Dealers who build parcel-sorting cells need a six-axis arm with a vacuum tool. It lifts single parcels from an arriving belt, turns them square and sets them on a second belt. People do this now, two shifts a day, in cardboard dust at 5 to 40 °C. Parcels lie at any angle, and small ones cover only half of the gripping face. No grease may reach them.

Dealers fit other tools as well, and repair the arm on site with hand tools and catalogue spares. The arm plugs into the maker's existing cabinet, which holds the drives and the stop circuit. A trapped person must be freed without drive power.

The maker is a machine builder with its own machine shop. It can spend no more than €250,000 on tooling for the whole arm.

| Target or limit | Value |
|---|---|
| Load on tool flange, tool included | 7 kg at 1.4 m from the upright axis |
| Parcels | to 4 kg, 400 × 300 × 200 mm |
| Rate, belts 130° apart | 450 an hour |
| Repeatability | 0.5 mm |
| Running time before drive overhaul | 20,000 h |
| Mass with tool | 110 kg at most |
| Pedestal | four M16 on a 190 mm square, two 10 mm pins 206 mm apart |
| Tool face | ISO 9409-1-40-4-M6 |
| Air | two 6 mm hoses, 5 bar |
| Cabinet cables | one size 16 B power plug, two M12 plugs |
| Safety | ISO 10218-1 |
| Volume | 300 a year |
| Dealer's price, without cabinet | about €24,000 |

# The design

**What the parcel asks of each joint**

I start with reach. The shoulder stands 150 mm ahead of the upright axis, the lower arm is 585 mm long, and the wrist lies 655 mm along and 135 mm across from the elbow. Stretched out, that is 150 + 585 + √(655² + 135²) = 1,404 mm. The 135 mm offset is there for the cables: it lifts the forearm's axis clear of the elbow drum, whose radius is 85 mm, so a harness can run along it.

J2 carries the worst weight. With my estimated link masses and 10 kg at the wrist (load, wrist, valves), it holds (14 × 0.29 + 16.5 × 0.65 + 9 × 1.0 + 10 × 1.25) × 9.81 ≈ 360 N m. I count on 380 against a rated 410. The 1.2 kW motor gives 3.8 × 141 = 536 N m before losses. J3 stays below 180 N m of its 200, even if every link's weight sat at its far end.

J1 carries no weight but swings it. The longest turn I plan is 165° in 1.4 s. With about 45 kg m² stretched out, that takes 5.9 rad/s² × 45 ≈ 265 N m. This is just its rating, with a peak of 660 in hand. Its bearings are tilted by about 450 N m, which the supplier must confirm.

At the wrist, a 4 kg parcel held out level, with tool and wrist, makes about 22 N m. J5 is rated 24 and J4 22, so parcels should travel hanging, where this moment almost vanishes. J6 needs at most 0.083 kg m² × 26 rad/s² = 2.2 N m of its 11.

The lower arm stands on one side and bolts straight to the reducers' output faces. A fork round the shoulder would need a second bearing and a wider turret. It isn't needed: what hangs beyond the elbow pulls only 87 mm from the middle of J2's bearings, so 35 × 9.81 × 0.087 = 30 N m tilts them. The arm is a box of about 110 × 85 mm with 7 mm walls. J2's peak of 900 N m puts about 12 MPa into it, so strength doesn't set the wall.

**Keeping the cables out of the drives**

A motor in line with J1 would block the only place where cables can twist without winding up. I set it aside and drive a hollow cycloidal reducer through a 28:84 spur pair. The pair must stand ahead of the reducer. Its 0.16 mm of backlash then shows as 0.16 / 63 / 36.57 × 1,404 = 0.10 mm at the wrist; behind the reducer it would be 3.6 mm.

J2 and J3 keep motors in line, because those drives are shorter and cheaper. Their harness goes round the outside through two cast bridges and enters and leaves the lower arm on the joint axes. The price is travel: J3 must stop at −188°, where its bridge nears the arm.

J4 has a hollow strain wave reducer with its motor beside it on a belt. The wires twist over about 310 mm between two ties near the axis. Air hoses would not bear that, so they end in rotary unions on the forearm.

**A wrist without motors**

A J6 motor in the wrist would add its 86 mm to the 90 mm between wrist centre and flange, and J5 would have to lift it. Both 150 W motors therefore lie across the fork, 215 and 140 mm behind the wrist, with a belt in each cheek. J6's drive passes through the J5 axis and a mitre pair, so its motor must also turn whenever J5 moves.

The J5 reducer carries one side of the wrist, and a hollow steel trunnion the other. The near cheek has a 62 mm bore, because the trunnion's 60 mm flange has to enter after the wrist is in place. A cap then fills the bore and holds the bearing.

**Gripping half a parcel**

Four 42 mm cups act on about 35 mm each. One open 5 mm cup leaks up to 0.6 × 19.6 mm² × 198 m/s = 140 l/min, while two ejectors draw 120 at most. Larger ejectors would chase that leak with costly air. A self-closing flow valve behind each cup shuts it instead, but for a 1 mm bypass. Two covered cups then hold 2 × 962 mm² × 0.071 N/mm² = 137 N against a parcel's 39 N.

J6 turns 800°, and hoses ending on the head would wind 2.2 times round the wrist. They end on a fixed ring instead, and air crosses to a turning hub between two lip seals. The hub sits on the standard tool face and comes off with the tool. The ring stands 16 mm past that face, so for another tool the dealer also undoes its three screws.

Such a tool may centre on the face's 50 mm rim. A seal cap 19 mm high would leave just 1 mm of it free. I set the flange's grease seal 1 mm off the screws of the J6 reducer, which makes the cap 14 mm high. The face lies 90 mm from the wrist centre and the cap's seat 70 mm, so 90 − 70 − 14 = 6 mm of the rim stand free. The swivel ring reaches down to the lower cap.

**Eleven castings and one tooling budget**

Eleven pressure dies at perhaps €50,000 each would cost twice the budget. Sand patterns cost far less, and 300 a year suits them. They ask for thicker walls, 1.5° of draft and about 2.5 mm of stock on machined faces. I choose A356 aluminium: iron with the same walls would weigh 2.6 times as much, and every link carries the next. Four moulds make the light PC-ABS covers. Lids, plates and brackets are laser-cut, with no dies of their own. Bearing and seal parts are turned.

The price also decides the drives: J1 and J2 share one motor type, J5 and J6 another, and all reducers are bought units.

**Stops, assembly and repair**

J1 turns a full ±180°, which a fixed stop would prevent. Its stop pin leans 28° to either side and lets the dog pass. J2 and J3 meet polyurethane buffers. A shrouded button on the connector plate releases the brakes from the cabinet's 24 V. It frees all six at once, so someone must hold the arm up meanwhile. A selector must let it free one joint at a time, and a hoist must hold the forearm in a sling before J2 or J3 is freed.

Assembly runs from base to tool. Reducers and wrist are built up on the bench, then the harness is drawn in, tied and plugged, and the covers close before the vacuum tool goes on. Belts lie under screwed covers and are tensioned by slotted motor plates. A wrist with new bearings needs a bench, because its shims are chosen there. For repair on site the maker stocks the wrist as a complete spare, already shimmed, with its own trunnion and J5 input packed beside it because they go in last; this costs more than bearings.

**Check against the brief**

- 7 kg at 1.4 m: reach met, 1,404 mm. Torque isn't shown: J2 stands at 93% of its rating on estimated masses, so the links must be weighed and its load worked out again.
- Parcels: two cups hold 3.5 times the weight at rest. How hard the swing tilts a parcel off them has to be worked out, then tested on real board. One cup is for small bags only. Held out level, a 4 kg parcel takes all of J4's rating.
- Rate: the planned moves take 6.9 of the 8 s allowed, which leaves 1.1 s to grip and let go; to be tested.
- Repeatability: to be tested.
- 20,000 h: I estimate 23,000 for the wrist's shaft bearings; reducers and harness to be tested.
- Mass: met. I budgeted 82 kg, but sand-cast walls bring my estimate to about 92 of the 110 allowed.
- Grease, dust and temperature: the gear rooms have seals, J4's inside its bought reducer; to be tested.
- Pedestal: the M16 holes stand on a 190 mm square and the 10 mm pin holes 206 mm apart, but only to the general ±0.5 mm. A fit on both pins needs a closer tolerance on the base. Air and cabinet plugs: met, with two 6 mm unions, one 16 B and two M12 connectors. Tool face: met with the swivel ring taken off; the 50 mm rim then stands 6 mm out of the seal cap. The face's screws leave only 1.7 mm of wall in the swivel hub; whether it stays round under its seals must be measured with them tight.
- Freeing a trapped person: missed, as the arm sinks when the button frees all six joints. Through a selector each brake needs a feed of its own; the circuit, its wires and the switch's room on the full connector plate have to be worked out.
- ISO 10218-1: missed on the stops, the rest to be assessed. The stops are meant to bear the drives' push and a run-in at teaching speed, for which the sums are still to be done, but not a runaway at full speed; after one, stop and castings must be inspected. J1 to J3 need stops that halt the loaded arm at full speed; their size, and what it adds to the castings and takes from the joints' travel, has to be worked out. The controller alone limits the wrist.
- Price and tooling: not costed; patterns, moulds and bought parts need quotes before release. Sand castings, shared motors and laser-cut sheet serve both.
- 300 a year: the processes are chosen for it.
- Repair on site: not shown. The J4 belt lies round the harness, which must be drawn back out of the forearm to change it. The hand tools and order of work for each spare have to be worked out.

**A sinking arm and stops too weak**

The model that follows has neither the selector for the brakes nor stops that halt the loaded arm at full speed. Both hold up its release to dealers.

design.py (build123d, millimetres) builds the pieces and their assembly, and ends with product, the parts list, where each made piece names the folder of its shop programs. Part 1 of 5:

FILE: design.py
"""Six-axis parcel sorting arm, 7 kg at 1.4 m, with a vacuum tool."""

import math
from bisect import bisect
from collections import namedtuple
from functools import cache
from itertools import accumulate

from build123d import *


# Axes. At zero the lower arm stands upright, the forearm lies along +X and the flange faces forward.
SHOULDER = (150, 544)
LOWER_ARM, ELBOW_OFFSET, FOREARM, WRIST = 585, 135, 655, 90
POSE = {"J1": 0, "J2": 8, "J3": 32, "J4": 0, "J5": 51, "J6": -30}
# J3 ends where the elbow bridge nears the lower arm. J1, J2 and J3 meet buffers 2 degrees past their ends; the controller alone limits the wrist.
# Backward, J2 and J3 meet theirs after 1 degree, so that a squeezed buffer still keeps the lower arm off the bridges.
RANGE = {"J1": (-180, 180), "J2": (-95, 155), "J3": (-188, 87), "J4": (-230, 230), "J5": (-130, 130), "J6": (-400, 400)}

# Shop sizes
DRAFT, STOCK, PLAY, LEAD_IN, DRILL_POINT = 1.5, 2.5, 0.04, 0.5, 140
SEAL_LEAD_IN = (20, 2)  # degrees, length: at a bore that an O-ring is pushed into
PILOT_ROOM, MOULDED_ROOM = 0.1, 0.3  # in a recess that has a dowel beside it; in a moulded screw hole
EDGE_BREAK = 0.25  # on the castings' cut edges, which are drawn square
GATE_RELIEF = 1  # in a casting's seat, under the gate of the cover that lies on it
PITCH = {3: 0.5, 4: 0.7, 5: 0.8, 6: 1, 8: 1.25, 10: 1.5}
FINE_PITCH = 1
CLEAR = {3: 3.4, 4: 4.5, 5: 5.5, 6: 6.6, 8: 9, 10: 11, 16: 17.5}
CAP_HEAD = {3: (5.5, 2.5), 4: (7, 3), 5: (8.5, 4), 6: (10, 5), 8: (13, 6), 10: (16, 8)}  # head, key
BUTTON_HEAD = {3: (5.7, 1.65, 2), 4: (7.6, 2.2, 2.5), 6: (10.5, 3.3, 4)}  # head, height, key
DOWEL, SMALL_DOWEL, STOP_DOWEL, PIVOT_DOWEL = (6, 12), (4, 10), (16, 50), (10, 45)
WASHER = {4: (4.3, 9, 0.8), 5: (5.3, 10, 1), 8: (8.4, 16, 1.6), 10: (10.5, 20, 2)}  # bore, outside, thickness
Key = namedtuple("Key", "width length proud keyway")  # to DIN 6885 A; the last two stand over the shaft
KEYS = {2: Key(2, 8, 0.8, 1), 3: Key(3, 10, 1.2, 1.4), 5: Key(5, 10, 2, 2.3), 6: Key(6, 25, 2.5, 2.8)}
SHORT_KEY = KEYS[3]._replace(length=8)
MARK = 3  # notches on both sides of each joint, in line at its zero
BUFFER_D, BUFFER_H, BUFFER_POST = 28, 22, 16
STOP_SEAT, BUFFER_BORE = 15.96, 15.4  # both tight on a stop dowel
THIN, THICK, PLATE, GASKET = 2, 3, 4, 1
SEAL_WASHER, LOCK_NUT = (5.5, 10, 1), (15, 3)  # bore, outside, thickness; across flats, height


def ring(pcd, count, start=0, centre=(0, 0)):
    """Evenly spaced points on a pitch circle."""
    return [polar(pcd / 2, start + 360 * k / count, centre) for k in range(count)]


def polar(radius, angle, centre=(0, 0)):
    return centre[0] + radius * math.cos(math.radians(angle)), centre[1] + radius * math.sin(math.radians(angle))


def grid(us, vs):
    return [(u, v) for u in us for v in vs]


# A profile is a list of (radius, height); a third number is a fillet, or a chamfer if it is negative.
# A contour is a list of circles (u, v, radius), anticlockwise and joined by tangents; a negative radius is hollow.
# A field is (u0, u1, v0, v1, corner radius).

# Servo motors: flange face at z = 0, shaft toward -Z
Motor = namedtuple("Motor", "frame corners pilot pilot_h pcd screw flange stator brake length shaft shaft_l rotor magnets grams key")
MOTORS = {
    "1200 W": Motor(100, 132, 95, 4, 115, 8, 11, 102, 136, 160, 19, 35, 54, (24, 86), (3000, 1150, 800, 250), KEYS[6]),
    "750 W": Motor(80, 104, 70, 4, 90, 6, 8, 74, 102, 124, 19, 35, 44, (18, 62), (1650, 650, 500, 200), KEYS[6]),
    "400 W": Motor(60, 80, 50, 2.5, 70, 4, 8, 66, 90, 108, 14, 17, 32, (14, 56), (950, 380, 280, 90), KEYS[5]),
    "150 W": Motor(60, 80, 50, 2.5, 70, 4, 8, 44, 68, 86, 8, 17, 32, (14, 34), (480, 140, 240, 90), KEYS[3]),
}
LARGE, MEDIUM, SLIM, SMALL = MOTORS.values()
BELT_MOTORS = (SLIM, SMALL)
MOTOR_CAP = (0.6, 0.7)  # resolver cap, as parts of the frame
O_RING_CORD, O_RING_GROOVE = 2, (1.5, 2.7)
THIN_CORD, THIN_GROOVE = 1.5, (1.15, 2)  # face seals under the motors and in the wrist

# Cycloidal reducers of the sizes 27C, 42N and 25N: output face at z = 0
Cycloid = namedtuple("Cycloid", "bores step carrier length case flange faces case_ring case_screw out_ring out_screw ratio grams")
CYCLOIDS = {
    "J1": Cycloid((43, 57), 37, 110, 60, 150, 181, (23, 43), (169, 12, 15), 6, (86, 8, 22.5), 8, 36.57, (3300, 3700, 400, 450)),
    "J2": Cycloid((20, 31), 44, 110, 65, 132, 159, (22, 42), (146, 16, 11.25), 6, (84, 9, 20), 10, 141, (2000, 3600, 250, 200)),
    "J3": Cycloid((20, 31), 44, 90, 65, 110, 133, (22, 42), (122, 12, 15), 6, (66, 9, 20), 8, 108, (1250, 2050, 150, 200)),
}
MAIN_BEARING = (8, 10)  # from the output face, width
CASE_O_RING, FACE_O_RING = 5, 18  # above the flange; wider than the carrier's bore
J1_INPUT = [(21.5, 38), (28, 38), (28, 61), (38, 61), (38, 68), (25, 68), (25, 93, -0.5), (21.5, 93)]
INPUT_GEAR = [(9.5, -5), (15, -5), (15, -40, -1), (9, -40), (9, -80, -1), (2.75, -80), (2.75, -35), (9.5, -35)]

# Strain wave reducers of the sizes 25, 20 and 17: output face at z = 0
Wave = namedtuple("Wave", "case flexspline bearing generator case_ring out_ring out_screw ratio grams")
WAVES = {
    "J4": Wave([(36.5, 5), (45, 5), (45, 22), (55, 22), (55, 40), (43.98, 40), (43.98, 49, -0.5), (19.3, 49), (19.3, 43), (31.3, 43), (31.3, 21), (36.5, 21), (36.5, 19), (43, 19), (43, 7), (36.5, 7)],
               [(15, 0), (35.98, 0, -0.5), (35.98, 20), (31, 20), (31, 42), (30, 42), (30, 20), (15, 20)], (72.06, 86, 7, 19),
               [(14.5, 21), (19, 21), (19, 31), (29.95, 31), (29.95, 41), (18.98, 41), (18.98, 68, -0.5), (14.5, 68)], (100, 12, 15), (58, 8, 22.5), 5, 50, (900, 520, 160, 330)),
    "J5": Wave([(24.5, 3), (35, 3), (35, 28), (22.5, 28, -0.3), (22.5, 12), (24.5, 12), (24.5, 11), (31, 11), (31, 4), (24.5, 4)],
               [(0, -2), (10.99, -2, -0.5), (10.99, 0), (24, 0), (24, 11.5), (22, 11.5), (22, 24), (21.2, 24), (21.2, 11.5), (0, 11.5)], (48.1, 62, 4, 11),
               [(4, 12), (8, 12), (8, 16.5), (21.15, 16.5, -0.3), (21.15, 22), (4, 22)], (60, 8, 22.5), (35, 10, 0), 4, 80, (330, 170, 80, 70)),
    "J6": Wave([(20.5, 4), (30.98, 4, -0.5), (30.98, 23, -0.5), (19.3, 23), (19.3, 12), (20.5, 12), (20.5, 11), (25, 11), (25, 5), (20.5, 5)],
               [(0, -3), (3.98, -3, -0.5), (3.98, 0), (20, 0), (20, 11.5), (19, 11.5), (19, 22), (18.2, 22), (18.2, 11.5), (0, 11.5)], (40.1, 50, 5, 11),
               [(4, 12), (8, 12), (8, 16.5), (18.15, 16.5, -0.3), (18.15, 21), (4, 21)], (55, 8, 22.5), (17, 6, 30), 4, 50, (250, 115, 45, 50)),
}
GENERATOR_SCREW, J4_KEY = 14.2, 61.5
# Each output has a dowel. That of J5 stands in the place of one screw, next to the mitre gear.
OUTPUT_DOWELS, J5_OUTPUT_TURN = {"J4": ((WAVES["J4"].out_ring[0] / 2, 0), DOWEL), "J5": ((16.5, 0), DOWEL), "J6": ((-17, 0), SMALL_DOWEL)}, 90
OUTPUT_O_RINGS, J5_CASE_O_RING = {"J5": 42, "J6": 24}, 48  # bores of the rings in the units' faces
BEARINGS = {"688": (8, 10.6, 11, 16, 5), "698": (8, 11.5, 12, 19, 6), "608": (8, 12.5, 13, 22, 7),
            "6805": (25, 28.8, 29.3, 37, 7), "6810": (50, 55, 55.4, 65, 7)}  # ring diameters, width
BALL_R, RACE_DEPTH, RACE_ROOM = 1, 0.35, 0.05
# Only the inner rings are pressed. The outer rings slide in their seats, and on the cross shaft a wave washer loads the one that floats.
SEATS = {size: rings[3] + 0.01 for size, rings in BEARINGS.items()}
J1_SEAT = SEATS["6810"]
WAVE_WASHERS, WAVE_FITTED, WAVE_FREE = {"698": (15, 18.8)}, 1, 1.6  # bore, outside; heights
# A wave generator thrusts both ways, so the J5 and J6 shafts are located both ways: one outer ring bears on a shoulder, the other on a shim.
END_SHIM = (13, 15.8, 1)  # bore, outside, thickness; chosen for 0.02 to 0.04 of end play
SEALS = {"30x42x7": (30, 42, 7), "40x62x7": (40, 62, 7), "50x62x5": (50, 62, 5)}

# J1 spur pair, toothed belts (HTD 5M) and mitre gears
MODULE, PINION_TEETH, WHEEL_TEETH, BACKLASH = 1.5, 28, 84, 0.08
J1_MOTOR = (-MODULE * (PINION_TEETH + WHEEL_TEETH) / 2, 0)
PINION = [(9.5, 0, -0.5), (22.5, 0, -0.5), (22.5, 15, -0.5), (17, 15), (17, 31, -0.5), (9.5, 31, -0.5)]
PINION_FACE, PINION_SCREW, PINION_LEVEL = 15, 23, 329
WHEEL = [(25.02, 0, -0.5), (64.5, 0, -0.5), (64.5, 12, -0.5), (27, 12), (27, 18, -0.3), (25.02, 18, -0.3)]  # its hub is the shoulder of the bearing's inner ring
WHEEL_FACE, WHEEL_LEVEL, WHEEL_SCREWS = 12, 330, ring(64, 6, 30)
BELT_PITCH, BELT_WIDTH, BELT_BACK, PITCH_LINE = 5, 9, 1.7, 0.57
PULLEY_TEETH, J4_PULLEY_TEETH, J4_PULLEY_BORE = 24, 32, 38
PULLEY_WIDTH, PULLEY_FLANGE, PULLEY_RIM, PULLEY_SCREW = 13, 1.8, 2.3, 7
PULLEY_DISH = (28, 3)  # the wrist's pulleys reach over their bearings
GROOVE_DEPTH, GROOVE_ROOT, GROOVE_FLARE, GROOVE_TIP = 2.16, 1.6, 7, 0.5  # HTD 5M: depth, root radius, degrees a side, tip radius
MITRE_TEETH, MITRE_SCREW = 20, 17
MITRE = [(4, 7.4), (6.2, 7.4), (7.3, 6.35), (10.7, 9.3), (8.6, 11.4), (7, 11.4), (7, 21), (4, 21)]  # module 1, from the cone's apex

# Base
FOOT, FOOT_H, FOOT_HOLES, FOOT_PINS = (-115, 115, -115, 115, 18), 20, grid((-95, 95), (-95, 95)), [(0, -103), (0, 103)]
FOOT_SEAT = 15.5
BASE_TOP, DECK, J1_FACE, J1_RIM = 303, 250, 262, 115
BASE_COLUMN = [(0, 12), (108, 12), (108, 22), (100, 30, 10), (100, 243, 30), (J1_RIM, 275, 14), (J1_RIM, 312), (0, 312)]
BASE_ROOM = [(0, 17), (93, 17, 6), (93, DECK, 8), (58, DECK), (55, DECK - STOCK), (0, DECK - STOCK)]
BASE_BOWL = [(0, 266), (98, 266, 10), (106, 281, 10), (106, 298), (0, 298)]
BOX, BOX_HALF, BOX_FACE = (-170, -40, 28, 260, 12), 74, -165
BOX_ROOM, BOX_WINDOW = (-155, -55, 36, 249, 8), (-56, 56, 48, 238, 12)
PANEL, PANEL_SCREWS = (-70, 70, 33, 255, 8), grid((-63, 63), (50, 113, 175, 238))
BOTTOM_PLATE, BOTTOM_SEAT, BOTTOM_SCREWS = 176, 5, ring(164, 4, 45)
J1_SLEEVE = [(17.5, -16, -1), (20.42, -16, -0.5), (20.42, -2.5), (25, -2.5), (25, 0), (20.5, 0), (20.5, 91), (19.74, 91), (19.74, 108, -0.5), (17.5, 108, -1.2)]
J1_BEARING, J1_SEAL, WEAR_SLEEVE = 348, 355, (39.4, 40, 91, 105)
BASE_RIB, BASE_RIB_FACE = [(-48, 288, 7), (-14, 266, 13)], -120
# The J1 stop pin leans to either side in its pocket, so that the dog on the turret has a full turn
J1_DOG, J1_DOG_SEAT, J1_DOG_TIP = (138, -26), 344, 320
J1_STOP, J1_PIVOT, J1_STOP_LEAN, J1_STOP_D, J1_STOP_NECK = (-J1_DOG[0], -J1_DOG[1]), 268, 28, 22, 50
J1_STOP_PAD, J1_STOP_PAD_SIDES, J1_STOP_FLOOR = (-161, -100, 245, BASE_TOP + 4.5, 3), (-18, 0, 70), 254.5
J1_STOP_PIN = [(0, -10), (J1_STOP_D / 2, -10, -4), (J1_STOP_D / 2, J1_STOP_NECK, -0.5), (STOP_DOWEL[0] / 2, J1_STOP_NECK),
               (STOP_DOWEL[0] / 2, J1_STOP_NECK + BUFFER_H, -1), (0, J1_STOP_NECK + BUFFER_H)]
POWER_AT, POWER_HOLE, POWER_SCREWS = (0, 72), (-43, 43, 54, 90, 3), grid((-51.5, 51.5), (56, 88))  # size 16 B housing
HEAVY_PINS, LIGHT_PINS, EARTH_PIN = grid((-28, -18, -8), (-10, 0, 10)), grid((2, 8, 14, 20, 26, 32), (-12, -6, 0, 6, 12)), (-38, 0)
UNIONS_AT, SOCKETS_AT = grid((-44, 44), (114,)), grid((-22, 22), (114,))
EARTH_BAR_AT, EARTH_BAR, EARTH_BAR_SCREWS, EARTH_WAYS = (0, 97.5), (64, 10, 12), grid((-37, 37), (0,)), grid(range(-28, 29, 7), (0,))
BASE_EARTH, BASE_EARTH_SEAT, EARTH_LUG = (45, 59), -135, (-137, -124, 30, 66, 3)
SUPPRESSOR_AT, SUPPRESSOR, SUPPRESSOR_SCREW = (20, 146), (14, 22, 10), (0, -16)
BUTTON_AT, BUTTON_THREAD, BUTTON_BACK = (42, 144), (16, FINE_PITCH, 10), 26
PANEL_TIE, BATTERY_AT, BATTERY_SCREWS = (0, 112), (-30, 143), [(-44, 143), (-16, 143)]
CELL, CELL_LEVEL, HOLDER_H, CONTACT = (14.5, 25), 9, 12, (8, 6, 0.5)  # half AA
BOARD, BOARD_AT, BOARD_HOLES, BOARD_T, BOARD_POST = (104, 72), (0, 198), grid((-47, 47), (-31, 31)), 1.6, 10
RESOLVER_SOCKETS, BUS_SOCKET, CELL_SOCKET = [(15 * k - 37.5, -27) for k in range(6)], (40, 9), (-42, 9)

# Turret, with heights from the foot
J1_SEAM, TURRET_HALF, TURRET_EDGE, TURRET_WALL = 305, 80, 28, 7
TURRET_SIDE = [(-150, 393, 45), (70, 393, 45), (150, 505, 50), (-118, 483, 75)]
TURRET_SKIRT = [(0, 296), (J1_RIM, 296), (J1_RIM, 326, 6), (92, 334, 12), (76, 378, 10), (0, 384)]
PINION_CASE, PINION_BORE = [(*J1_MOTOR, 30), (-20, 0, 66)], 48
TURRET_FLOOR, HOOD_SEAT, HOOD_FRONT, HOOD_FLANGE = 365, 468, 40, 12
MOTOR_PAD, MOTOR_PAD_SIDES = (-135, -110, 346, 362, 4), (-50, 0, 50)  # on the underside, below the J1 motor's two rear threads
TURRET_WINDOW, MOTOR_FLOOR = (-160, 26, -58, 58, 16), (-138, 20, -54, 54, 12)
HOOD_SCREWS, HOOD_WALL, MOULDED_EAR = grid((-120, 5), (-68, 68)), 3, 4
TURRET_TIE, HOOD_GATE = (-15, -41), (HOOD_FRONT - 24, HOOD_FRONT, -18, 18, 11)
DRUM_FACE, DRUM_END, OUTPUT_FACE, MOTOR_SEAT, INPUT_SEAL = -116, 82, -122, -35, -43
J1_BORE, DRUM_BORE = 56, 36  # through the walls behind the reducers
DRUM = [(0, -119), (97, -119), (100, 0), (97.8, 85), (0, 85)]
DRUM_ROOM = [(0, -32.5), (92, -32.5, 6), (92, 66, 6), (82, 75), (0, 75)]
DRUM_COVER = [(0, -3), (98, -3), (96.5, 53, 18), (0, 53)]
DRUM_COVER_ROOM = [(0, -3), (92.5, -3), (91, 48, 13), (0, 48)]
DRUM_COVER_RING, COVER_EAR, COVER_WALL = (181, 4, 45), 8, 5
FLUTES, FLUTE, FLUTE_FLOOR, FLUTE_START = (-45, 45, 135), (20, 10), 96, 55  # the cover's screw channels run out along the drum
DRUM_RIB = (96, 11)  # radii of place and size; inside the drum, one feeds the rim at each of these screws
J2_BUFFERS, J2_BUFFER_SEAT, J2_POST_TAPERS = [(-160, 441), (121, 374)], DRUM_FACE, (DRAFT, 6)
TURRET_LUG, TURRET_LUG_SIDES = [(100, 368, 10), (148, 365, 10), (148, 440, 10)], (-50, 0, 6)
DOG_BLOCK, DOG_BLOCK_SIDES = (118, 157, J1_DOG_SEAT, 385, 5), (-45, 0, 5)
J1_MARK, J2_MARK, J3_MARK, J4_MARK, J6_MARK = 270, -37, 20, 180, 180
GREASE_LEVEL, J1_GREASE_LEVEL = -57, 342

# Cable bridges, about the axis that they stand on
Bridge = namedtuple("Bridge", "side foot outer screws tie")
SHOULDER_BRIDGE = Bridge([(0, 0, 60), (-150, -15, -62), (-165, -124, 44), (-105, -12, 115)], (-165, -124, 45), -276,
                         [(-10, 52), (52, 9), (11, -59), (-57, -109), (-96, -58), (-60, 2)], ((-66, -66), -52))
ELBOW_BRIDGE = Bridge([(0, 0, 52), (160, 10, -95), (125, 144, 40), (175, -10, 200)], (125, 144, 41), -258,
                      [(-42, 16), (-5, 70), (50, 137), (116, 175), (158, 146), (119, 104), (73, 63), (37, -26)], ((52, 84), 148))
BRIDGE_INNER, BRIDGE_WALL, BRIDGE_FOOT, BRIDGE_FLANGE, BRIDGE_PAD = -213, 5, -95, 10, -222
BRIDGE_PILOT, BRIDGE_HOLE, BRIDGE_RING, BRIDGE_NECK, BRIDGE_BORE = 68, 38, (50, 4, 45), 70, 54
# Each neck carries a liner for the harness, and a V-ring that runs on the face of a ring in the lower arm
NECK_LINER, LINER_SCREWS = [(24, -24, -2), (26.95, -24, -0.5), (26.95, 0), (35, 0), (35, 7, -0.5), (24, 7, -3)], ring(62, 3)
NECK_SHOULDER, V_RING = BRIDGE_INNER + 2, [(34.2, 0), (39, 0), (40.5, 5), (36.5, 5.5), (42, 8.2), (41.5, 9.15), (34.2, 6.5)]
SEAL_RING_SEAT, SEAL_RING = 88, [(37, 0, -0.3), (44.04, 0, -0.5), (44.04, 6, -0.3), (37, 6, -0.3)]
CAP_SPLIT, CAP_SPLIT_ANGLE, CAP_HEIGHT = (-122, -108), 33, 11
CAP_SCREWS = [polar(37, a, SHOULDER_BRIDGE.foot) for a in (95, 185, 275)]

# Lower arm, from J2
ARM_SIDE = [(0, 0, 100), (558, 330, -500), (112, 465, -60), (0, LOWER_ARM, 82), (-177, 440, -120), (-256, 215, -200)]
ARM_OUTER, ARM_PARTING, ARM_INNER, ARM_FACE, ARM_WALL, ARM_EDGES = -205, -137, -120, -118, 7, (14, 6)
HUB_FLOOR, HUB_ROOF, NECK_SEAL = -138, -191, -196
HUB_RIB_ANGLES, HUB_RIBS = (20, 200), [(73, 18), (53, 14)]  # inner radius and width in each hub; they feed and stiffen its roof
ARM_BOSSES, ARM_BOSS_H = [((-22, 420), (24, 420)), ((-20, 182), (44, 182))], 7
ARM_STOP, STOP_PIN = (42, 477), [(0, -26), (8.02, -26, -1), (8.02, 0), (12, 0), (12, 24, -2), (0, 24)]
HUB_PLUG_ANGLES = (-22, -6)  # inspection plugs in the rims of the two hubs
ARM_WINDOW, ARM_LID, ARM_LID_SCREWS = (-27, 27, 215, 385, 14), (-39, 39, 203, 397, 20), grid((-33, 33), (230, 300, 370))
ARM_TIES, ARM_TIE_SEAT, ARM_EARTH = [(13, 245), (13, 355)], -190, (-10, 300)
RING_SEAT, RING_SCREWS = -203, ring(148, 8, 22.5)
RING_COVER = [(39, -10, -1), (61.9, -10, -0.5), (61.9, 0), (82, 0), (82, 6, -2), (SEAL_RING_SEAT / 2, 6, -1), (SEAL_RING_SEAT / 2, -7), (39, -7)]

# Elbow housing, from the J4 axis above J3. Rows: x, bottom, top, half width, fullness.
ELBOW = (0, -ELBOW_OFFSET)
ELBOW_ROWS = [(-64, -80, 39, 64, 3), (-20, -86, 53, 69, 3), (40, -112, 75, 74, 3), (95, -110, 80, 75, 2.8), (150, -90, 81, 76, 2.3), (182, -79, 80, 77, 2), (204, -77, 78, 77, 2)]
ELBOW_DOME, ELBOW_WALL, ELBOW_BACK, J4_SEAT, J4_WALL = (28, "dome"), 6, -20, 195, 12
ELBOW_DRUM = [(0, -119), (82, -119), (85, 0), (84, 38, 60), (73, 79), (0, 79)]
ELBOW_DRUM_ROOM = [(0, -32.5), (77, -32.5, 6), (77, 36, 30), (62, 64), (0, 64)]
ELBOW_DRUM_END, ELBOW_COVER_RING = 76, (134, 4, 0)
ELBOW_COVER = [(0, -3), (74.5, -3), (72, 21, 12), (0, 21)]
ELBOW_COVER_ROOM = [(0, -3), (68.5, -3), (67, 16, 7), (0, 16)]
BACK_FIELD, BACK_WINDOW, BACK_SCREWS = (-95, 95, -46, 85, 11), (-43, 43, -36, 42, 7), grid((-53, 53), (-30, 18))
BACK_GATE = (-18, 18, BACK_FIELD[2], BACK_FIELD[2] + 24, 11)
TOP_SEAT, TOP_LID, TOP_WINDOW, TOP_SCREWS = 83, (46, 179, -42, 42, 14), (53, 169, -33, 33, 7), grid((66, 112, 159), (-37.5, 37.5))
LID_PAD, LID_PAD_SCREWS = (46, 124, -42, 42, 14), TOP_SCREWS[:4]
SIDE_SCREW, SIDE_SCREW_FACE = (158, 45), -83
J3_BUFFERS, J3_BUFFER_SEAT = [polar(116, a, ELBOW) for a in (33, 89.5)], -91
J4_FACE, J4_MOTOR_FACE, J4_MOTOR = 235, 163, (0, 49.6)
J4_PLATE = [(-35, 10, 6), (35, 10, 6), (35, 43, 6), (38, 58, -8), (24, 73.6, 6), (-24, 73.6, 6), (-38, 58, -8), (-35, 43, 6)]
# The plate lies on two milled blocks, which stand on the back of the J4 reducer beside the belt
J4_BLOCKS, BLOCK_ENDS, BLOCK_WIDTH, BLOCK_H, BLOCK_STEP = (-35, 35), (-14, 50), 12, 20, (14, 5)
BLOCK_SCREWS, BLOCK_THREADS = (-8, 3), (12, 36)
J4_TIE, J4_TIE_HEIGHT, J4_TIE_REACH = (8, 0), 68, 25  # its tongue reaches in from the back, beside the J4 axis
J4_SLEEVE = [(11, -82, -1), (13.3, -82, -0.5), (13.3, -13), (13.44, -12), (13.44, 0), (23, 0), (23, 3, -0.5), (11, 3, -1.5)]
J4_SLEEVE_SCREWS = ring(37, 2, 90)

# Forearm tube, in the same frame
TUBE_REAR, TUBE_WEB, TUBE_FRONT, TUBE_PILOT = 197, 247, 365, 100
TUBE = [(0, 190), (76, 190), (73, 262, 300), (70, 372), (0, 372)]
TUBE_SKIRT_ROOM = [(0, 200), (67, 200), (66, 232, 6), (0, 232)]
TUBE_ROOM = [(0, TUBE_WEB + STOCK), (37, TUBE_WEB + STOCK), (40, TUBE_WEB), (67, TUBE_WEB, 6), (64.5, 353, 6), (0, 353)]
TUBE_BOSS, TUBE_MARK, TUBE_BOSS_FACE = (240, 8), (208, 26), -80
OUTLET_SEAT, OUTLET_PLATE, OUTLET_WINDOW = 68, (279, 351, -31, 31, 11), (290, 340, -20, 20, 8)
OUTLET_SCREWS, OUTLET_UNIONS, OUTLET_SOCKET = grid((288, 342), (-24, 24)), [(305, -10), (322, -10)], (302, 10)
FORK_SCREWS, FORK_PIN = [polar(61, a) for a in (28, 152, 208, 332)], (0, -60)

# Wrist fork, from the wrist centre
FORK_ROWS = [(-300, -70, 70, 70, 2), (-276, -69, 69, 70, 2.1), (-225, -58, 58, 70, 3.4), (-165, -52, 52, 70, 4.6), (-110, -49, 49, 70, 5), (49, -49, 49, 70, 5)]
FORK_TIP, FORK_REAR, FORK_COLLAR, FORK_THROAT = (49, "barrel"), TUBE_FRONT - FOREARM, -276, -100
CHEEK_INNER, CHEEK_OUTER, FORK_WALL, CHEEK_WALL = 42, 48, 5.5, 2.5
FORK_ROOM, FORK_WINDOW, FORK_BORE = (-281, -106, -39, 39, 6), (-256, -107, -32, 32, 7), 50
CHEEK_SCREWS, CHEEK_EAR = [(30.5, 30.5), (30.5, -30.5), (-92, 42), (-92, -42), (-177.5, 42), (-177.5, -42), (-264, 0)], 7
CHEEK_GATE_AT, CHEEK_GATE = (46, 0), (12, 6)
FORK_PADS, FORK_PAD_TOP, FORK_TIE = [(-220, 0), (-152, 0)], 62, (0, -19)
COLLAR_THREAD = (-285, 70, 136)  # for a hose clip: level, radius, angle
J5_MOTOR, J6_MOTOR = (-215, 0), (-140, 0)  # belts of 550 and 400
MOTOR_PLATE, PLATE_SCREWS, PLATE_SLOT = (-31, 31, -42, 42, 5), grid((-14, 14), (-37, 37)), 3
PULLEY_LEVEL = 52

# Wrist, from its centre, with the flange toward -Z
WRIST_SIDE = [(0, 0, 36), (-22, -44, 10), (22, -44, 10)]
WRIST_NOSE = [(0, -76), (40, -76), (40, -37, 8), (0, -33)]
WRIST_FAR, WRIST_NEAR, WRIST_FLOOR, WRIST_END, J6_SEAT, J6_FACE = 14, -28, 9, -70, -52, -78
TRUNNION = [(SEATS["688"] / 2, -7, -0.3), (22.49, -7, -0.5), (22.49, 0), (30, 0), (30, 5, -0.3), (14, 5), (14, 12), (12.505, 12), (12.505, 19.3), (12.3, 20), (12.3, 26, -0.3),
            (SEATS["698"] / 2, 26, -0.3), (SEATS["698"] / 2, 19), (6.75, 19), (6.75, 3.5), (SEATS["688"] / 2, 3.5)]
BEARING_CAP = [(SEATS["6805"] / 2, -9, -0.5), (30.99, -9, -0.5), (30.99, 0), (38, 0), (38, 3, -0.5), (16.5, 3, -0.3), (16.5, -0.5), (SEATS["6805"] / 2, -0.5)]
INPUT_CAP = [(SEATS["688"] / 2, -11, -0.3), (14.5, -11, -0.5), (14.5, -9), (22.49, -9, -0.3), (22.49, 0), (34, 0), (34, 3, -0.5), (13, 3), (13, 6, -0.3),
             (SEATS["608"] / 2, 6, -0.3), (SEATS["608"] / 2, -1), (9.5, -1), (9.5, -2), (6.75, -2), (6.75, -5), (SEATS["688"] / 2, -5)]
RETAINER = [(6.75, 0, -0.3), (30.9, 0, -0.3), (30.9, 3, -0.3), (6.75, 3, -0.3)]
TRUNNION_SCREWS, BEARING_CAP_SCREWS, J5_PILOT, SUPPORT_PILOT, J6_PILOT = ring(54, 6, 0), ring(69, 4, 0), 45, 62, 62
# A shaft is a row of steps (diameter, from, to): ground tight (k5) for bearings, easy for the keyed hubs
TIGHT, EASY, COLLAR = 8.005, 7.985, 10.4
J5_SHAFT = [(EASY, 26, 36), (COLLAR, 36, 37), (TIGHT, 37, 54), (EASY, 54, 65)]
CROSS_SHAFT = [(EASY, 9, 26.5), (TIGHT, 26.5, 31.5), (COLLAR, 31.5, 48), (TIGHT, 48, 54), (EASY, 54, 65)]
J6_SHAFT = [*CROSS_SHAFT[:2], (COLLAR, 31.5, 47), (TIGHT, 47, 52), (EASY, 52, 66)]
SPACER = [(4.05, 0), (COLLAR / 2, 0, -0.2), (COLLAR / 2, 5, -0.2), (4.05, 5)]  # bears on inner rings only
SHIM = (8.1, 10, 0.5)  # behind each mitre gear, chosen for 0.05 to 0.1 of backlash
# The pulleys' keys are 3 wide, like those on the small motors' shafts, so that one pulley suits both.
MITRE_KEY, PULLEY_KEY, J5_KEY, J6_KEY = 15.5, 59.5, 31, 61
SEAL_CAP = [(31, THIN_GROOVE[0], -0.3), (31 + THIN_GROOVE[1], THIN_GROOVE[0]), (31 + THIN_GROOVE[1], 0), (40, 0, -0.5), (40, 14, -0.5), (27, 14, -0.3), (27, 13), (31, 13)]
SEAL_CAP_SCREWS, SEAL_CAP_COUNTERBORE = ring(71, 4, 45), (6, 4.5)
# Tool face to ISO 9409-1-40-4-M6: rim 50 h8, recess 25 H7, pin 6 H7
FLANGE = [(4, 0, -0.3), (24.99, 0, -0.5), (24.99, 12, -0.8), (12.5, 12, -0.5), (12.5, 4), (4, 4)]
FLANGE_HOLES, FLANGE_PIN = ring(40, 4, 45), (20, 0)

# Vacuum swivel: its ring stands on the seal cap and takes the hoses, its hub turns with the flange between two lip seals
SWIVEL_H, SWIVEL_RING_H, SWIVEL_SEAL, SWIVEL_CHANNEL = 17, 22, "50x62x5", (11, 17)  # heights of hub and ring; the channel is in the ring
SWIVEL_LEVEL, SWIVEL_SKIRT, SWIVEL_R, CAP_RECESS = sum(SWIVEL_CHANNEL) / 2, 3, 42, 80 + PILOT_ROOM
SWIVEL_RING = [(CAP_RECESS / 2, -SWIVEL_SKIRT, -0.5), (SWIVEL_R, -SWIVEL_SKIRT, -0.3), (SWIVEL_R, SWIVEL_RING_H, -1), (31, SWIVEL_RING_H, -0.5), (31, SWIVEL_CHANNEL[1]),
               (28, SWIVEL_CHANNEL[1]), (28, SWIVEL_CHANNEL[0]), (31, SWIVEL_CHANNEL[0]), (31, 0, -0.5), (CAP_RECESS / 2, 0)]
SWIVEL_SCREWS, SWIVEL_COUNTERBORE = [polar(35.5, a) for a in (25, 155, 270)], (6, 3.5)  # uneven, so that the ports can only face the hoses
SWIVEL_FLAT, SWIVEL_PORTS, SWIVEL_STUD = 40, grid((-6.5, 6.5), (SWIVEL_LEVEL,)), (7, FINE_PITCH, 5)

# Tool, with +Z away from the flange
ADAPTER_H, ROD_D, ROD_L, RODS = 10, 13, 119, ring(60, 4, 0)
SWIVEL_HUB = [(0, -3), (12.48, -3, -0.5), (12.48, 0), (24.99, 0, -0.8), (24.99, SWIVEL_H, -0.5), (12.48, SWIVEL_H), (12.48, SWIVEL_H + ADAPTER_H, -0.5), (0, SWIVEL_H + ADAPTER_H)]
ADAPTER = [(12.5, 0, -0.5), (38, 0, -0.5), (38, ADAPTER_H, -1), (12.5, ADAPTER_H, -0.3)]
ADAPTER_COUNTERBORE, ROD_COUNTERBORE = (11, 3), (10, 5.5)
FITTING_STUD, TWIN_ELBOW_TURN = (10, FINE_PITCH, 7), 225  # the twin elbow looks out between two rods
HEAD = [(0, 0), (38, 0, -1), (38, 8), (67, 8, -2), (67, 18), (66, 19), (66, 42, -0.5), (53, 42, -0.5), (53, 18), (0, 18)]
HEAD_H, HEAD_TOP, HEAD_ROOF, HEAD_PORTS, HEAD_SCREWS = 42, 8, 18, [polar(46.5, a) for a in (78, 102)], ring(119, 6, 0)
VALVE_BOSS, FLOW_VALVE_H = 7, 12  # inside the head, a flow valve stands in the thread of each cup
CUP_PLATE = [(0, -VALVE_BOSS), (43, -VALVE_BOSS, -0.5), (43, 0), (66, 0, -0.5), (66, 9, -1), (0, 9)]
CUP_PLATE_H, CUPS = 9, ring(66, 4, 45)
CUP_NIPPLE = 8
CUP = [(2.5, -CUP_NIPPLE), (5, -CUP_NIPPLE), (5, 0), (12, 0), (21, 5, 1), (14, 9, 1), (21, 13, 1), (14, 17, 1), (21.5, 23), (20.5, 24), (11, 17), (17.5, 13), (11, 9), (17.5, 5), (11, 2.5), (2.5, 2.5)]

# Vacuum gear on the fork; with the wrist folded up, the head and its hoses pass over the ejectors
CARRIER_TOP, CARRIER_LEG, CARRIER_BEND, CARRIER_SIDE = (-232, -115, -62, 40, 4), (-180, -32, -50, 50, 4), (-180, -115), -73
EJECTORS, EJECTOR_BODY, EJECTOR_SCREWS, SILENCER = grid((-200,), (-22, 24)), (76, 24, 24), [(-24, 0), (8, 0)], (22, 65)
OUTLET_ELBOW_TURN, VACUUM_ELBOW_TURNS = 30, (45, 55)
VALVE_AT, VALVE_BLOCK, VALVE_SCREWS = (-130, -8), (68, 76, 16), [(-28, -30), (28, 30)]
SWITCH_AT, SWITCH_BODY, SWITCH_SCREWS = (-62, 0), (44, 84, 24), [(0, -35), (0, 35)]
TIE_WIDTH, TIE_FOOT, TIE_HOLES, TIE_SHORT, TIE_LONG, TIE_HEAD, GUARD = 14, 30, (15, 24.5), 28, 84, (38, 17), 0.8
TIE_BAR, TIE_SLOT, TIE_EAR = 8, (6, 5.5), 12.5  # a closed slot under the bar of each ear keeps the tie from creeping off


# ---------------------------------------------------------------- Sketches and bodies

WAYS = {"+X": (1, 0, 0), "-X": (-1, 0, 0), "+Y": (0, 1, 0), "-Y": (0, -1, 0), "+Z": (0, 0, 1), "-Z": (0, 0, -1)}
SLOPE = math.tan(math.radians(DRAFT))
ON_FACE = (Align.CENTER, Align.CENTER, Align.MIN)


def seat(way, level, at=(0, 0)):
    """The plane that looks along way; level lies on that axis, at on the two others."""
    origin = list(at[:2])
    origin.insert("XYZ".index(way[1]), level)
    return Plane(tuple(origin), x_dir=(0, 1, 0) if way[1] == "X" else (1, 0, 0), z_dir=WAYS[way])


def seats(way, level, points):
    return [seat(way, level, at) for at in points]


def radial(plane, radius, angles):
    """Planes that look outward from the axis of a plane."""
    outward = [plane.from_local_coords((*polar(1, a), 0)) - plane.origin for a in angles]
    return [Plane(plane.origin + way * radius, x_dir=plane.z_dir, z_dir=way) for way in outward]


def shifted(points, by):
    return [(u + by[0], v + by[1]) for u, v in points]


def grown(field, by):
    u0, u1, v0, v1, r = field
    return u0 - by, u1 + by, v0 - by, v1 + by, r + by


def corners(field):
    """A field as a contour."""
    u0, u1, v0, v1, r = field
    return [(u0 + r, v0 + r, r), (u1 - r, v0 + r, r), (u1 - r, v1 - r, r), (u0 + r, v1 - r, r)]


def peaked(field):
    """A field as a contour whose two ends have draft toward v = 0."""
    a, b, c, d = corners(field)
    rise = 1.2 * SLOPE * c[1]
    return [a, b, (b[0] + rise, 0, b[2]), c, d, (a[0] - rise, 0, a[2])]


def contour(circles, inset=0):
    """The face inside a row of circles and their common tangents."""
    circles = [(Vector(u, v), r - inset) for u, v, r in circles]
    tangents = []
    for (a, ra), (b, rb) in zip(circles, circles[1:] + circles[:1]):
        outward = (b - a).normalized().rotate(Axis.Z, -math.degrees(math.acos((ra - rb) / (b - a).length)))
        tangents.append((a + outward * ra, b + outward * rb))
    edges = []
    for (p, q), (onward, _) in zip(tangents, tangents[1:] + tangents[:1]):
        edges += [Edge.make_line(p, q), Edge.make_tangent_arc(q, q - p, onward)]
    return Face(Wire(edges))


def chamfered(profile):
    """A profile with its chamfers as corners of their own."""
    points = []
    for before, (r, z, *edge), after in zip(profile[-1:] + profile[:-1], profile, profile[1:] + profile[:1]):
        if edge and edge[0] < 0:
            for other in (before, after):
                share = -edge[0] / math.dist(other[:2], (r, z))
                points.append((r + (other[0] - r) * share, z + (other[1] - z) * share))
        else:
            points.append((r, z, *edge))
    return points


def turned(profile, plane=Plane.XY):
    """A profile revolved about the axis of a plane."""
    points = chamfered(profile)
    with BuildPart() as part:
        with BuildSketch(Plane.XZ) as sketch:
            Polygon(*[p[:2] for p in points], align=None)
            for r, z, radius in (p for p in points if len(p) == 3):
                fillet(sketch.vertices().sort_by_distance((r, z, 0))[0], radius)
        revolve(axis=Axis.Z)
    return plane.location * part.part.solid()


def tube(bore, outside, z0, z1):
    """The profile of a plain ring."""
    return [(bore / 2, z0), (outside / 2, z0), (outside / 2, z1), (bore / 2, z1)]


def boss(plane, radius, depth, edge=2, draft=DRAFT):
    """A cast boss with its top on a plane."""
    return turned([(0, -depth), (radius + depth * math.tan(math.radians(draft)), -depth), (radius, 0, edge), (0, 0)], plane)


def prism(circles, plane, height, taper=0, edge=0, inset=0):
    """A contour raised from a plane, with draft and a rounded far edge."""
    with BuildPart() as part:
        extrude(contour(circles, inset), abs(height), dir=(0, 0, 1), taper=taper)
        if edge:
            fillet(part.faces().sort_by(Axis.Z)[-1].edges(), edge)
    solid = part.part.solid()
    return plane.location * (solid if height > 0 else solid.mirror(Plane.XY))


def slab(side, near, parting, far, edges, inset=0):
    """A side view drawn out both ways from its parting plane, with draft and rounded edges."""
    with BuildPart() as part:
        add(prism(side, seat("-Y", parting), parting - near, DRAFT, edges[0], inset))
        add(prism(side, seat("-Y", parting), parting - far, DRAFT, edges[1], inset))
    return part.part.solid()


def gabled(solid, plane, half, pull="+Y", stock=STOCK):
    """A solid that ends over a plane in a low ridge: machining stock with draft, half wide to each side of the parting."""
    ridge = plane.origin + plane.z_dir * (stock + half * SLOPE)
    for side in (1, -1):
        solid = solid.split(Plane(ridge, z_dir=plane.z_dir + Vector(WAYS[pull]) * side * SLOPE), Keep.BOTTOM)
    return solid


def loft_section(x, z0, z1, half, n, slope):
    """An outline across X. n: 2 is an ellipse, 6 nearly square; both halves lean in from y = 0 by slope."""
    z, high, edges = (z0 + z1) / 2, (z1 - z0) / 2, []
    lean = min(slope * half, 0.6 * high)
    turns = [k * math.pi / 400 for k in range(401)]
    rise = [abs(math.sin(t)) ** (2 / n) if 0 < k < 400 else 0 for k, t in enumerate(turns)]
    for wide in (half, -half):
        fine = [Vector(x, wide * r, z + (high - lean * r) * math.copysign(abs(math.cos(t)) ** (2 / n), math.cos(t))) for t, r in zip(turns, rise)]
        run = [0, *accumulate((b - a).length for a, b in zip(fine, fine[1:]))]
        spots = [(bisect(run, s := run[-1] * k / 12) - 1, s) for k in range(1, 12)]
        points = [fine[0], *(fine[i] + (fine[i + 1] - fine[i]) * ((s - run[i]) / (run[i + 1] - run[i])) for i, s in spots), fine[-1]]
        ways = [Vector(0, way * wide, -lean).normalized() * (run[-1] / 12) for way in (1, -1)]
        edges.append(Edge.make_spline(points, ways, parameters=list(range(13)), scale=False))
    return Wire(edges)


def closing_rows(row, depth, how):
    """Rows that close an end over depth, as a dome or as a barrel about Y."""
    x, z0, z1, half, n = row
    z = (z0 + z1) / 2
    return [(x + depth * (1 - math.sqrt(1 - f * f)), z + (z0 - z) * f, z + (z1 - z) * f, half * (f if how == "dome" else 1 - 1.3 * (1 - f) ** 4), n)
            for f in (0.12, 0.2, 0.3, 0.4, 0.5, 0.6, 0.7, 0.8, 0.87, 0.93, 0.97, 0.99, 1)]


def even_rows(rows, count=26):
    """Rows at even steps, on curves that pass through the given ones and never overshoot them."""
    steps = [math.hypot(b[0] - a[0], max(abs(v - u) for u, v in zip(a[1:4], b[1:4]))) for a, b in zip(rows, rows[1:])]
    rates = [[(v - u) / h for u, v in zip(a, b)] for a, b, h in zip(rows, rows[1:], steps)]
    slopes = [rates[0], *([2 * p * q / (p + q) if p * q > 0 else 0 for p, q in zip(a, b)] for a, b in zip(rates, rates[1:])), rates[-1]]
    out = []
    for i in range(count):
        s, k = i * sum(steps) / (count - 1), 0
        while k < len(steps) - 1 and s > steps[k]:
            s, k = s - steps[k], k + 1
        t, h = s / steps[k], steps[k]
        out.append([(1 + 2 * t) * (1 - t) ** 2 * a + t * (1 - t) ** 2 * h * p + t * t * (3 - 2 * t) * b + t * t * (t - 1) * h * q
                    for a, b, p, q in zip(rows[k], rows[k + 1], slopes[k], slopes[k + 1])])
    return out


def lofted(rows, wall=0, start=None, end=None, slope=SLOPE):
    """A smooth solid along X through rows; with wall, the room inside it."""
    pairs = zip(rows[:1] + rows[:-1], rows[1:] + rows[-1:])
    rows = [(r[0], *(r[i] + way * wall * math.hypot(1, (b[i] - a[i]) / (b[0] - a[0])) for i, way in ((1, 1), (2, -1), (3, -1))), r[4]) for r, (a, b) in zip(rows, pairs)]
    if start:
        rows = closing_rows((rows[0][0] + wall, *rows[0][1:]), start[0] - wall, start[1]) + rows[1:]
    if end:
        rows = rows[:-1] + closing_rows((rows[-1][0] - wall, *rows[-1][1:]), wall - end[0], end[1])[::-1]
    return Solid.make_loft([loft_section(*row, slope) for row in even_rows(rows)])


def flank(module, teeth, backlash):
    """Radius and half angle of an involute tooth, from its root to its tip."""
    pitch, pressure = module * teeth / 2, math.radians(20)
    base, root, tip = pitch * math.cos(pressure), pitch - 1.25 * module, pitch + module
    involute = lambda a: math.tan(a) - a
    half = lambda r: math.degrees((math.pi * module / 2 - backlash) / (2 * pitch) + involute(pressure) - involute(math.acos(min(base / r, 1))))
    return [(r, half(r)) for r in (root, pitch, tip)]


def tooth_gap(module, teeth, backlash, angle=0):
    """The face between two teeth, open past their tips."""
    left, right = [[polar(r, angle + side * (180 / teeth - a)) for r, a in flank(module, teeth, backlash)] for side in (1, -1)]
    beyond = polar(module * (teeth / 2 + 2), angle)
    lines = [Edge.make_line(p, q) for p, q in ((left[0], right[0]), (right[2], beyond), (beyond, left[2]))]
    return Face(Wire([Edge.make_three_point_arc(*left), Edge.make_three_point_arc(*right), *lines]))


# ---------------------------------------------------------------- Machined features
# Each starts on a plane that looks toward the tool; depths run into the piece.

Drilled = namedtuple("Drilled", "planes d depth counterbore", defaults=[None])
Tapped = namedtuple("Tapped", "planes d depth pitch", defaults=[None])
Reamed = namedtuple("Reamed", "planes d depth")
Spotfaced = namedtuple("Spotfaced", "planes d depth")
Slot = namedtuple("Slot", "plane length width depth")
Bored = namedtuple("Bored", "plane steps fits cored eased")
Pocket = namedtuple("Pocket", "plane size radius depth cored")
Faced = namedtuple("Faced", "plane size height spigot", defaults=[8, 0])


def bored(way, top, at, steps, fits=(), cored=0, solid=0, eased=()):
    """A stepped bore: (diameter, floor) from the mouth inward. fits are H7 with a lead-in, a long one if eased; the steps from solid to cored are cast hollow."""
    steps = [(d, abs(floor - top)) for d, floor in steps]
    return Bored(seat(way, top, at), steps, fits, steps[solid:cored], eased)


def ring_seat(way, face, pilot):
    """The step at the mouth of a pilot bore in which a flange squeezes an O-ring."""
    depth, width = THIN_GROOVE
    return pilot + 2 * width, face - sum(WAYS[way]) * depth

def pocket(way, top, field, floor, cored=False):
    u0, u1, v0, v1, radius = field
    return Pocket(seat(way, top, ((u0 + u1) / 2, (v0 + v1) / 2)), (u1 - u0, v1 - v0), radius, abs(floor - top), cored)


def faced_field(way, level, field):
    u0, u1, v0, v1, _ = field
    return Faced(seat(way, level, ((u0 + u1) / 2, (v0 + v1) / 2)), (u1 - u0, v1 - v0))


def zero_mark(way, level, centre, angle, radius, length=8, depth=5):
    """A notch that runs outward from a radius about a joint's axis."""
    inner, middle = (seat(way, level, polar(radius + by, angle, centre)) for by in (0, length / 2))
    return Slot(Plane(middle.origin, middle.origin - inner.origin, middle.z_dir), length, MARK, depth)


def flutes(plane, angles, depth):
    """The grooves in the side of the shoulder drum and its cover."""
    return [Slot(Plane(side.origin, side.z_dir, plane.z_dir), *FLUTE, depth) for side in radial(plane, FLUTE_FLOOR + FLUTE[0] / 2, angles)]


def keyseat(key, shaft, level):
    """The seat of a key on the +X side of a shaft along Z."""
    return Slot(*radial(seat("+Z", level), shaft / 2, [0]), key.length, key.width, key.width - key.proud)


def pilot_hole(cut):
    """Diameter and full depth of the drill that opens a hole."""
    if isinstance(cut, Tapped):
        pitch = cut.pitch or PITCH[cut.d]
        return round(cut.d - pitch + 0.01, 1), cut.depth + 2 * pitch
    return (round(cut.d - 0.2, 1), cut.depth + 1) if isinstance(cut, Reamed) else (cut.d, cut.depth + 0.5)


def drill_tip(d):
    return d / 2 / math.tan(math.radians(DRILL_POINT / 2))


def hole_profile(cut):
    if isinstance(cut, Spotfaced):
        return tube(0, cut.d, -cut.depth, 1)
    d, depth = pilot_hole(cut)
    wide, deep = (cut.counterbore or (d, 0)) if isinstance(cut, Drilled) else (cut.d, cut.depth)
    step = [(wide / 2, -deep), (d / 2, -deep)] if deep else []
    return [(0, 1), (wide / 2, 1), *step, (d / 2, -depth), (0, -depth - drill_tip(d))]


def bore_profile(cut):
    points, top = [], 0
    for d, depth in cut.steps:
        angle, length = SEAL_LEAD_IN if d in cut.eased else (45, LEAD_IN)
        points += [(d / 2 + round(length * math.tan(math.radians(angle)), 3), -top), (d / 2, -top - length)] if d in cut.fits else [(d / 2, -top)]
        points.append((d / 2, -depth))
        top = depth
    return [(0, 1), (points[0][0], 1), *points, (0, -top)]


def machine(cuts):
    """Takes machined features out of the part that is being built."""
    for cut in cuts:
        if isinstance(cut, Bored):
            add(turned(bore_profile(cut), cut.plane), mode=Mode.SUBTRACT)
        elif isinstance(cut, Pocket):
            u, v = cut.size
            add(prism(corners((-u / 2, u / 2, -v / 2, v / 2, cut.radius)), cut.plane.offset(-cut.depth), cut.depth + 1), mode=Mode.SUBTRACT)
        elif isinstance(cut, Slot):
            ends = [(side * (cut.length - cut.width) / 2, 0, cut.width / 2) for side in (-1, 1)]
            add(prism(ends, cut.plane.offset(-cut.depth), cut.depth + 1), mode=Mode.SUBTRACT)
        elif isinstance(cut, Faced) and isinstance(cut.size, tuple):
            extrude(Face.make_rect(*cut.size, cut.plane), cut.height, dir=cut.plane.z_dir, mode=Mode.SUBTRACT)
        elif isinstance(cut, Faced):
            r, h = cut.spigot / 2, cut.height
            inside = [(r - LEAD_IN - 1, h + 1), (r, h - LEAD_IN), (r, 0)] if r else [(0, h + 1), (0, 0)]
            add(turned([(cut.size / 2, 0), (cut.size / 2, h + 1), *inside], cut.plane), mode=Mode.SUBTRACT)
        else:
            hole = turned(hole_profile(cut))
            with Locations(*cut.planes):
                add(hole, mode=Mode.SUBTRACT)


def holes(points, d):
    """Round holes in the sketch that is being built."""
    with Locations(*points):
        Circle(d / 2, mode=Mode.SUBTRACT)


def tie_holes(at, angle):
    """The screws of a tie bracket whose tongue stands at a point and whose foot points along an angle."""
    return [polar(reach, angle, at) for reach in TIE_HOLES]


def dowel_at(out_ring, centre=(0, 0)):
    return [polar(out_ring[0] / 2, 0, centre)]


def output_screws(axis, turn=0):
    """The screws in the output of a strain wave unit."""
    pcd, count, start = WAVES[axis].out_ring
    return ring(pcd, count, start + turn)[1 if axis == "J5" else 0:]


# ---------------------------------------------------------------- Castings
# Each is its skin (with machining stock), less its room, less what is machined.

def cast_piece(skin, room, cuts):
    with BuildPart() as part:
        add(skin)
        if room:
            add(room, mode=Mode.SUBTRACT)
        machine(cuts)
    return part.part


@cache
def base_skin():
    with BuildPart() as part:
        foot = prism(peaked(FOOT), seat("+Z", -10), 40)
        add(gabled(gabled(foot, seat("-Z", 0), FOOT[3]), seat("+Z", FOOT_H), 0, stock=0))
        add(gabled(turned(BASE_COLUMN), seat("+Z", BASE_TOP), J1_RIM))
        add(slab(corners(BOX), -BOX_HALF, 0, BOX_HALF, (8, 8)))
        add(slab(corners(J1_STOP_PAD), *J1_STOP_PAD_SIDES, (1, 1)))
        add(prism(BASE_RIB, seat("-Y", -85), -85 - BASE_RIB_FACE, 3, 3))
    return part.part


@cache
def base_room():
    with BuildPart() as part:
        add(turned(BASE_ROOM))
        add(turned(BASE_BOWL))
        add(slab(corners(BOX_ROOM), 7 - BOX_HALF, 0, BOX_HALF - 7, (4, 4)))
        add(prism(corners(EARTH_LUG), seat("-Y", BOX_HALF), BOX_HALF - BASE_EARTH[0] + 7, DRAFT, 1.5), mode=Mode.SUBTRACT)
    return part.part


def stop_pocket():
    """The J1 stop pin leans on the two ends of this pocket's rim."""
    (x, y), lean, r = J1_STOP, math.radians(J1_STOP_LEAN), J1_STOP_D / 2
    half = (BASE_TOP - J1_PIVOT) * math.tan(lean) + r / math.cos(lean)
    return pocket("+Z", BASE_TOP, (x - r - 0.5, x + r + 0.5, y - round(half, 1), y + round(half, 1), 8.5), J1_STOP_FLOOR)


BASE_CUTS = [
    faced_field("-X", BOX_FACE, grown(PANEL, 8)),
    pocket("-X", BOX_FACE, BOX_WINDOW, BOX_FACE + 12, cored=True),
    Tapped(seats("-X", BOX_FACE, PANEL_SCREWS), 4, 16),
    Spotfaced([seat("-X", BASE_EARTH_SEAT - STOCK, BASE_EARTH)], 20, STOCK),
    Tapped([seat("-X", BASE_EARTH_SEAT, BASE_EARTH)], 4, 7),
    Reamed([seat("-X", J1_STOP_PAD[0], (J1_STOP[1], J1_PIVOT))], PIVOT_DOWEL[0], PIVOT_DOWEL[1] + 1),
    Faced(seat("-Z", 0), (240, 240)),
    bored("-Z", 0, (0, 0), [(BOTTOM_PLATE + 2, BOTTOM_SEAT), (150, 19)], cored=2),
    Tapped(seats("-Z", BOTTOM_SEAT, BOTTOM_SCREWS), 4, 14),
    Drilled(seats("-Z", 0, FOOT_HOLES), CLEAR[16], FOOT_H),
    Reamed(seats("-Z", 0, FOOT_PINS), 10, 10),
    Spotfaced(seats("-Z", DECK - STOCK, ring(*CYCLOIDS["J1"].out_ring)), 20, STOCK),
    Faced(seat("+Z", BASE_TOP), 2 * J1_RIM + 6),
    faced_field("+Z", BASE_TOP, (J1_STOP_PAD[0] - 4, J1_STOP_PAD[1] + 4, J1_STOP_PAD_SIDES[0] - 4, J1_STOP_PAD_SIDES[2] + 4, 0)),
    stop_pocket(),
    zero_mark("+Z", BASE_TOP, (0, 0), J1_MARK, J1_RIM - 3),
    Spotfaced(seats("+Z", FOOT_SEAT + STOCK, FOOT_HOLES), 32, STOCK),
    bored("+Z", BASE_TOP, (0, 0), [(216, 294)], cored=1),
    bored("+Z", J1_FACE + 4, (0, 0), [(CYCLOIDS["J1"].carrier + PILOT_ROOM, J1_FACE), (51, J1_FACE - 4), (41, DECK - STOCK - 1)], fits=(CYCLOIDS["J1"].carrier + PILOT_ROOM, 41)),
    Drilled(seats("+Z", J1_FACE, ring(*CYCLOIDS["J1"].out_ring)), CLEAR[8], J1_FACE - DECK),
    Reamed(seats("+Z", J1_FACE, dowel_at(CYCLOIDS["J1"].out_ring)), DOWEL[0], 7),
]


def make_base():
    return cast_piece(base_skin(), base_room(), BASE_CUTS)


def motor_holes(way, level, centre, motor):
    """Blind, so that no grease gets past the input seal"""
    return Tapped(seats(way, level, ring(motor.pcd, 4, 45, centre)), motor.screw, 11.5)


def drum_cuts(centre, unit, motor, radius, end, opening, cover_ring, grease):
    """A drum with a reducer in its near side and a motor in its far side"""
    flange_seat = OUTPUT_FACE + unit.faces[1]
    floor = OUTPUT_FACE + unit.length + 4
    return [
        Faced(seat("-Y", DRUM_FACE, centre), 2 * radius + 4),
        bored("-Y", DRUM_FACE, centre, [(unit.flange + 5, flange_seat), (unit.case, floor), (42, INPUT_SEAL), (DRUM_BORE, MOTOR_SEAT + 4)], fits=(unit.case, 42), cored=4, solid=1, eased=(unit.case,)),
        Tapped(seats("-Y", flange_seat, ring(*unit.case_ring, centre)), unit.case_screw, 13),
        Faced(seat("+Y", end, centre), 2 * radius + 4),
        bored("+Y", end, centre, [(opening, end - 16)], cored=1),
        bored("+Y", MOTOR_SEAT + STOCK, centre, [(motor.corners + 4, MOTOR_SEAT), ring_seat("+Y", MOTOR_SEAT, motor.pilot), (motor.pilot, MOTOR_SEAT - motor.pilot_h - 1)], fits=(motor.pilot,)),
        motor_holes("+Y", MOTOR_SEAT, centre, motor),
        Tapped(seats("+Y", end, ring(*cover_ring, centre)), 4, 20),
        Drilled(grease, 5, radius - unit.case / 2 + 2),
        Tapped(grease, 10, 10, FINE_PITCH),
    ]


def bridge_seat_cuts(centre, inside):
    """The recess that takes the foot of a cable bridge"""
    return [
        Faced(seat("-Y", BRIDGE_FOOT - 3, centre), 96),
        bored("-Y", BRIDGE_FOOT - 3, centre, [(BRIDGE_PILOT, BRIDGE_FOOT), (BRIDGE_HOLE, inside)], fits=(BRIDGE_PILOT,), cored=2),
        Tapped(seats("-Y", BRIDGE_FOOT, ring(*BRIDGE_RING, centre)), 5, 12),
        Reamed(seats("-Y", BRIDGE_FOOT, dowel_at(BRIDGE_RING, centre)), DOWEL[0], DOWEL[1] / 2),
    ]


def buffer_cuts(level, points):
    return [*(Faced(plane, 2 * BUFFER_POST + 6) for plane in seats("-Y", level, points)), Reamed(seats("-Y", level, points), STOP_SEAT, STOP_DOWEL[1] - BUFFER_H)]


TURRET_PORT = shifted([SHOULDER], SHOULDER_BRIDGE.foot)[0]
ELBOW_PORT = shifted([ELBOW], ELBOW_BRIDGE.foot)[0]
J1_GREASE = radial(seat("+Z", J1_GREASE_LEVEL), 100, (90, 270))
J2_GREASE = radial(seat("-Y", GREASE_LEVEL, SHOULDER), 98.5, (-55, 110))
J3_GREASE = radial(seat("-Y", GREASE_LEVEL, ELBOW), 83.5, (180, 270))
WRIST_GREASE = radial(seat("-Y", (WRIST_NEAR + WRIST_FAR) / 2), WRIST_SIDE[0][2], (180,))  # into the mitre gears' room


def turret_body(wall=0):
    return slab(TURRET_SIDE, wall - TURRET_HALF, 0, TURRET_HALF - wall, (TURRET_EDGE - wall,) * 2, wall)


@cache
def turret_skin():
    with BuildPart() as part:
        add(turret_body())
        step = corners((-260, HOOD_FRONT - 5, HOOD_SEAT + 5, 640, 2))
        for side in (1, -1):
            add(prism(step, seat("-Y", 0), side * (TURRET_HALF + 5), -DRAFT), mode=Mode.SUBTRACT)
        add(gabled(turned(TURRET_SKIRT), seat("-Z", J1_SEAM), J1_RIM))
        add(prism(PINION_CASE, seat("+Z", J1_SEAM + 10), TURRET_FLOOR - J1_SEAM - 10))
        add(turned(DRUM, seat("+Y", 0, SHOULDER)))
        add(boss(seat("-Y", BRIDGE_FOOT - 6, TURRET_PORT), 44, 40))
        add(slab(TURRET_LUG, *TURRET_LUG_SIDES, (3, 3)))
        add(slab(corners(DOG_BLOCK), *DOG_BLOCK_SIDES, (3, 3)))
        add(slab(corners(MOTOR_PAD), *MOTOR_PAD_SIDES, (1.5, 1.5)))
        for plane, taper in zip(seats("-Y", J2_BUFFER_SEAT - 3, J2_BUFFERS), J2_POST_TAPERS):
            add(boss(plane, BUFFER_POST, 3 - J2_BUFFER_SEAT, draft=taper))
        for plane in J1_GREASE:
            add(boss(plane, 12, 30))
    return part.part


@cache
def turret_room():
    with BuildPart() as part:
        add(turret_body(TURRET_WALL))
        split(bisect_by=seat("+Z", TURRET_FLOOR + STOCK))
        add(prism(corners((-260, HOOD_FRONT + TURRET_WALL, HOOD_SEAT - HOOD_FLANGE, 640, 10)), seat("-Y", TURRET_HALF), 2 * TURRET_HALF), mode=Mode.SUBTRACT)
        add(boss(seat("+Y", MOTOR_SEAT + 10, SHOULDER), 97, 60), mode=Mode.SUBTRACT)
        add(turned(DRUM_ROOM, seat("+Y", 0, SHOULDER)))
        for plane in seats("+Y", DRUM_END, [polar(DRUM_RIB[0], angle, SHOULDER) for angle in FLUTES]):
            add(boss(plane, DRUM_RIB[1], DRUM_END - MOTOR_SEAT, 1), mode=Mode.SUBTRACT)
    return part.part


HOOD_STEP = pocket("+Z", 562, (HOOD_FRONT - 24, HOOD_FRONT, -105, 105, 11), HOOD_SEAT)
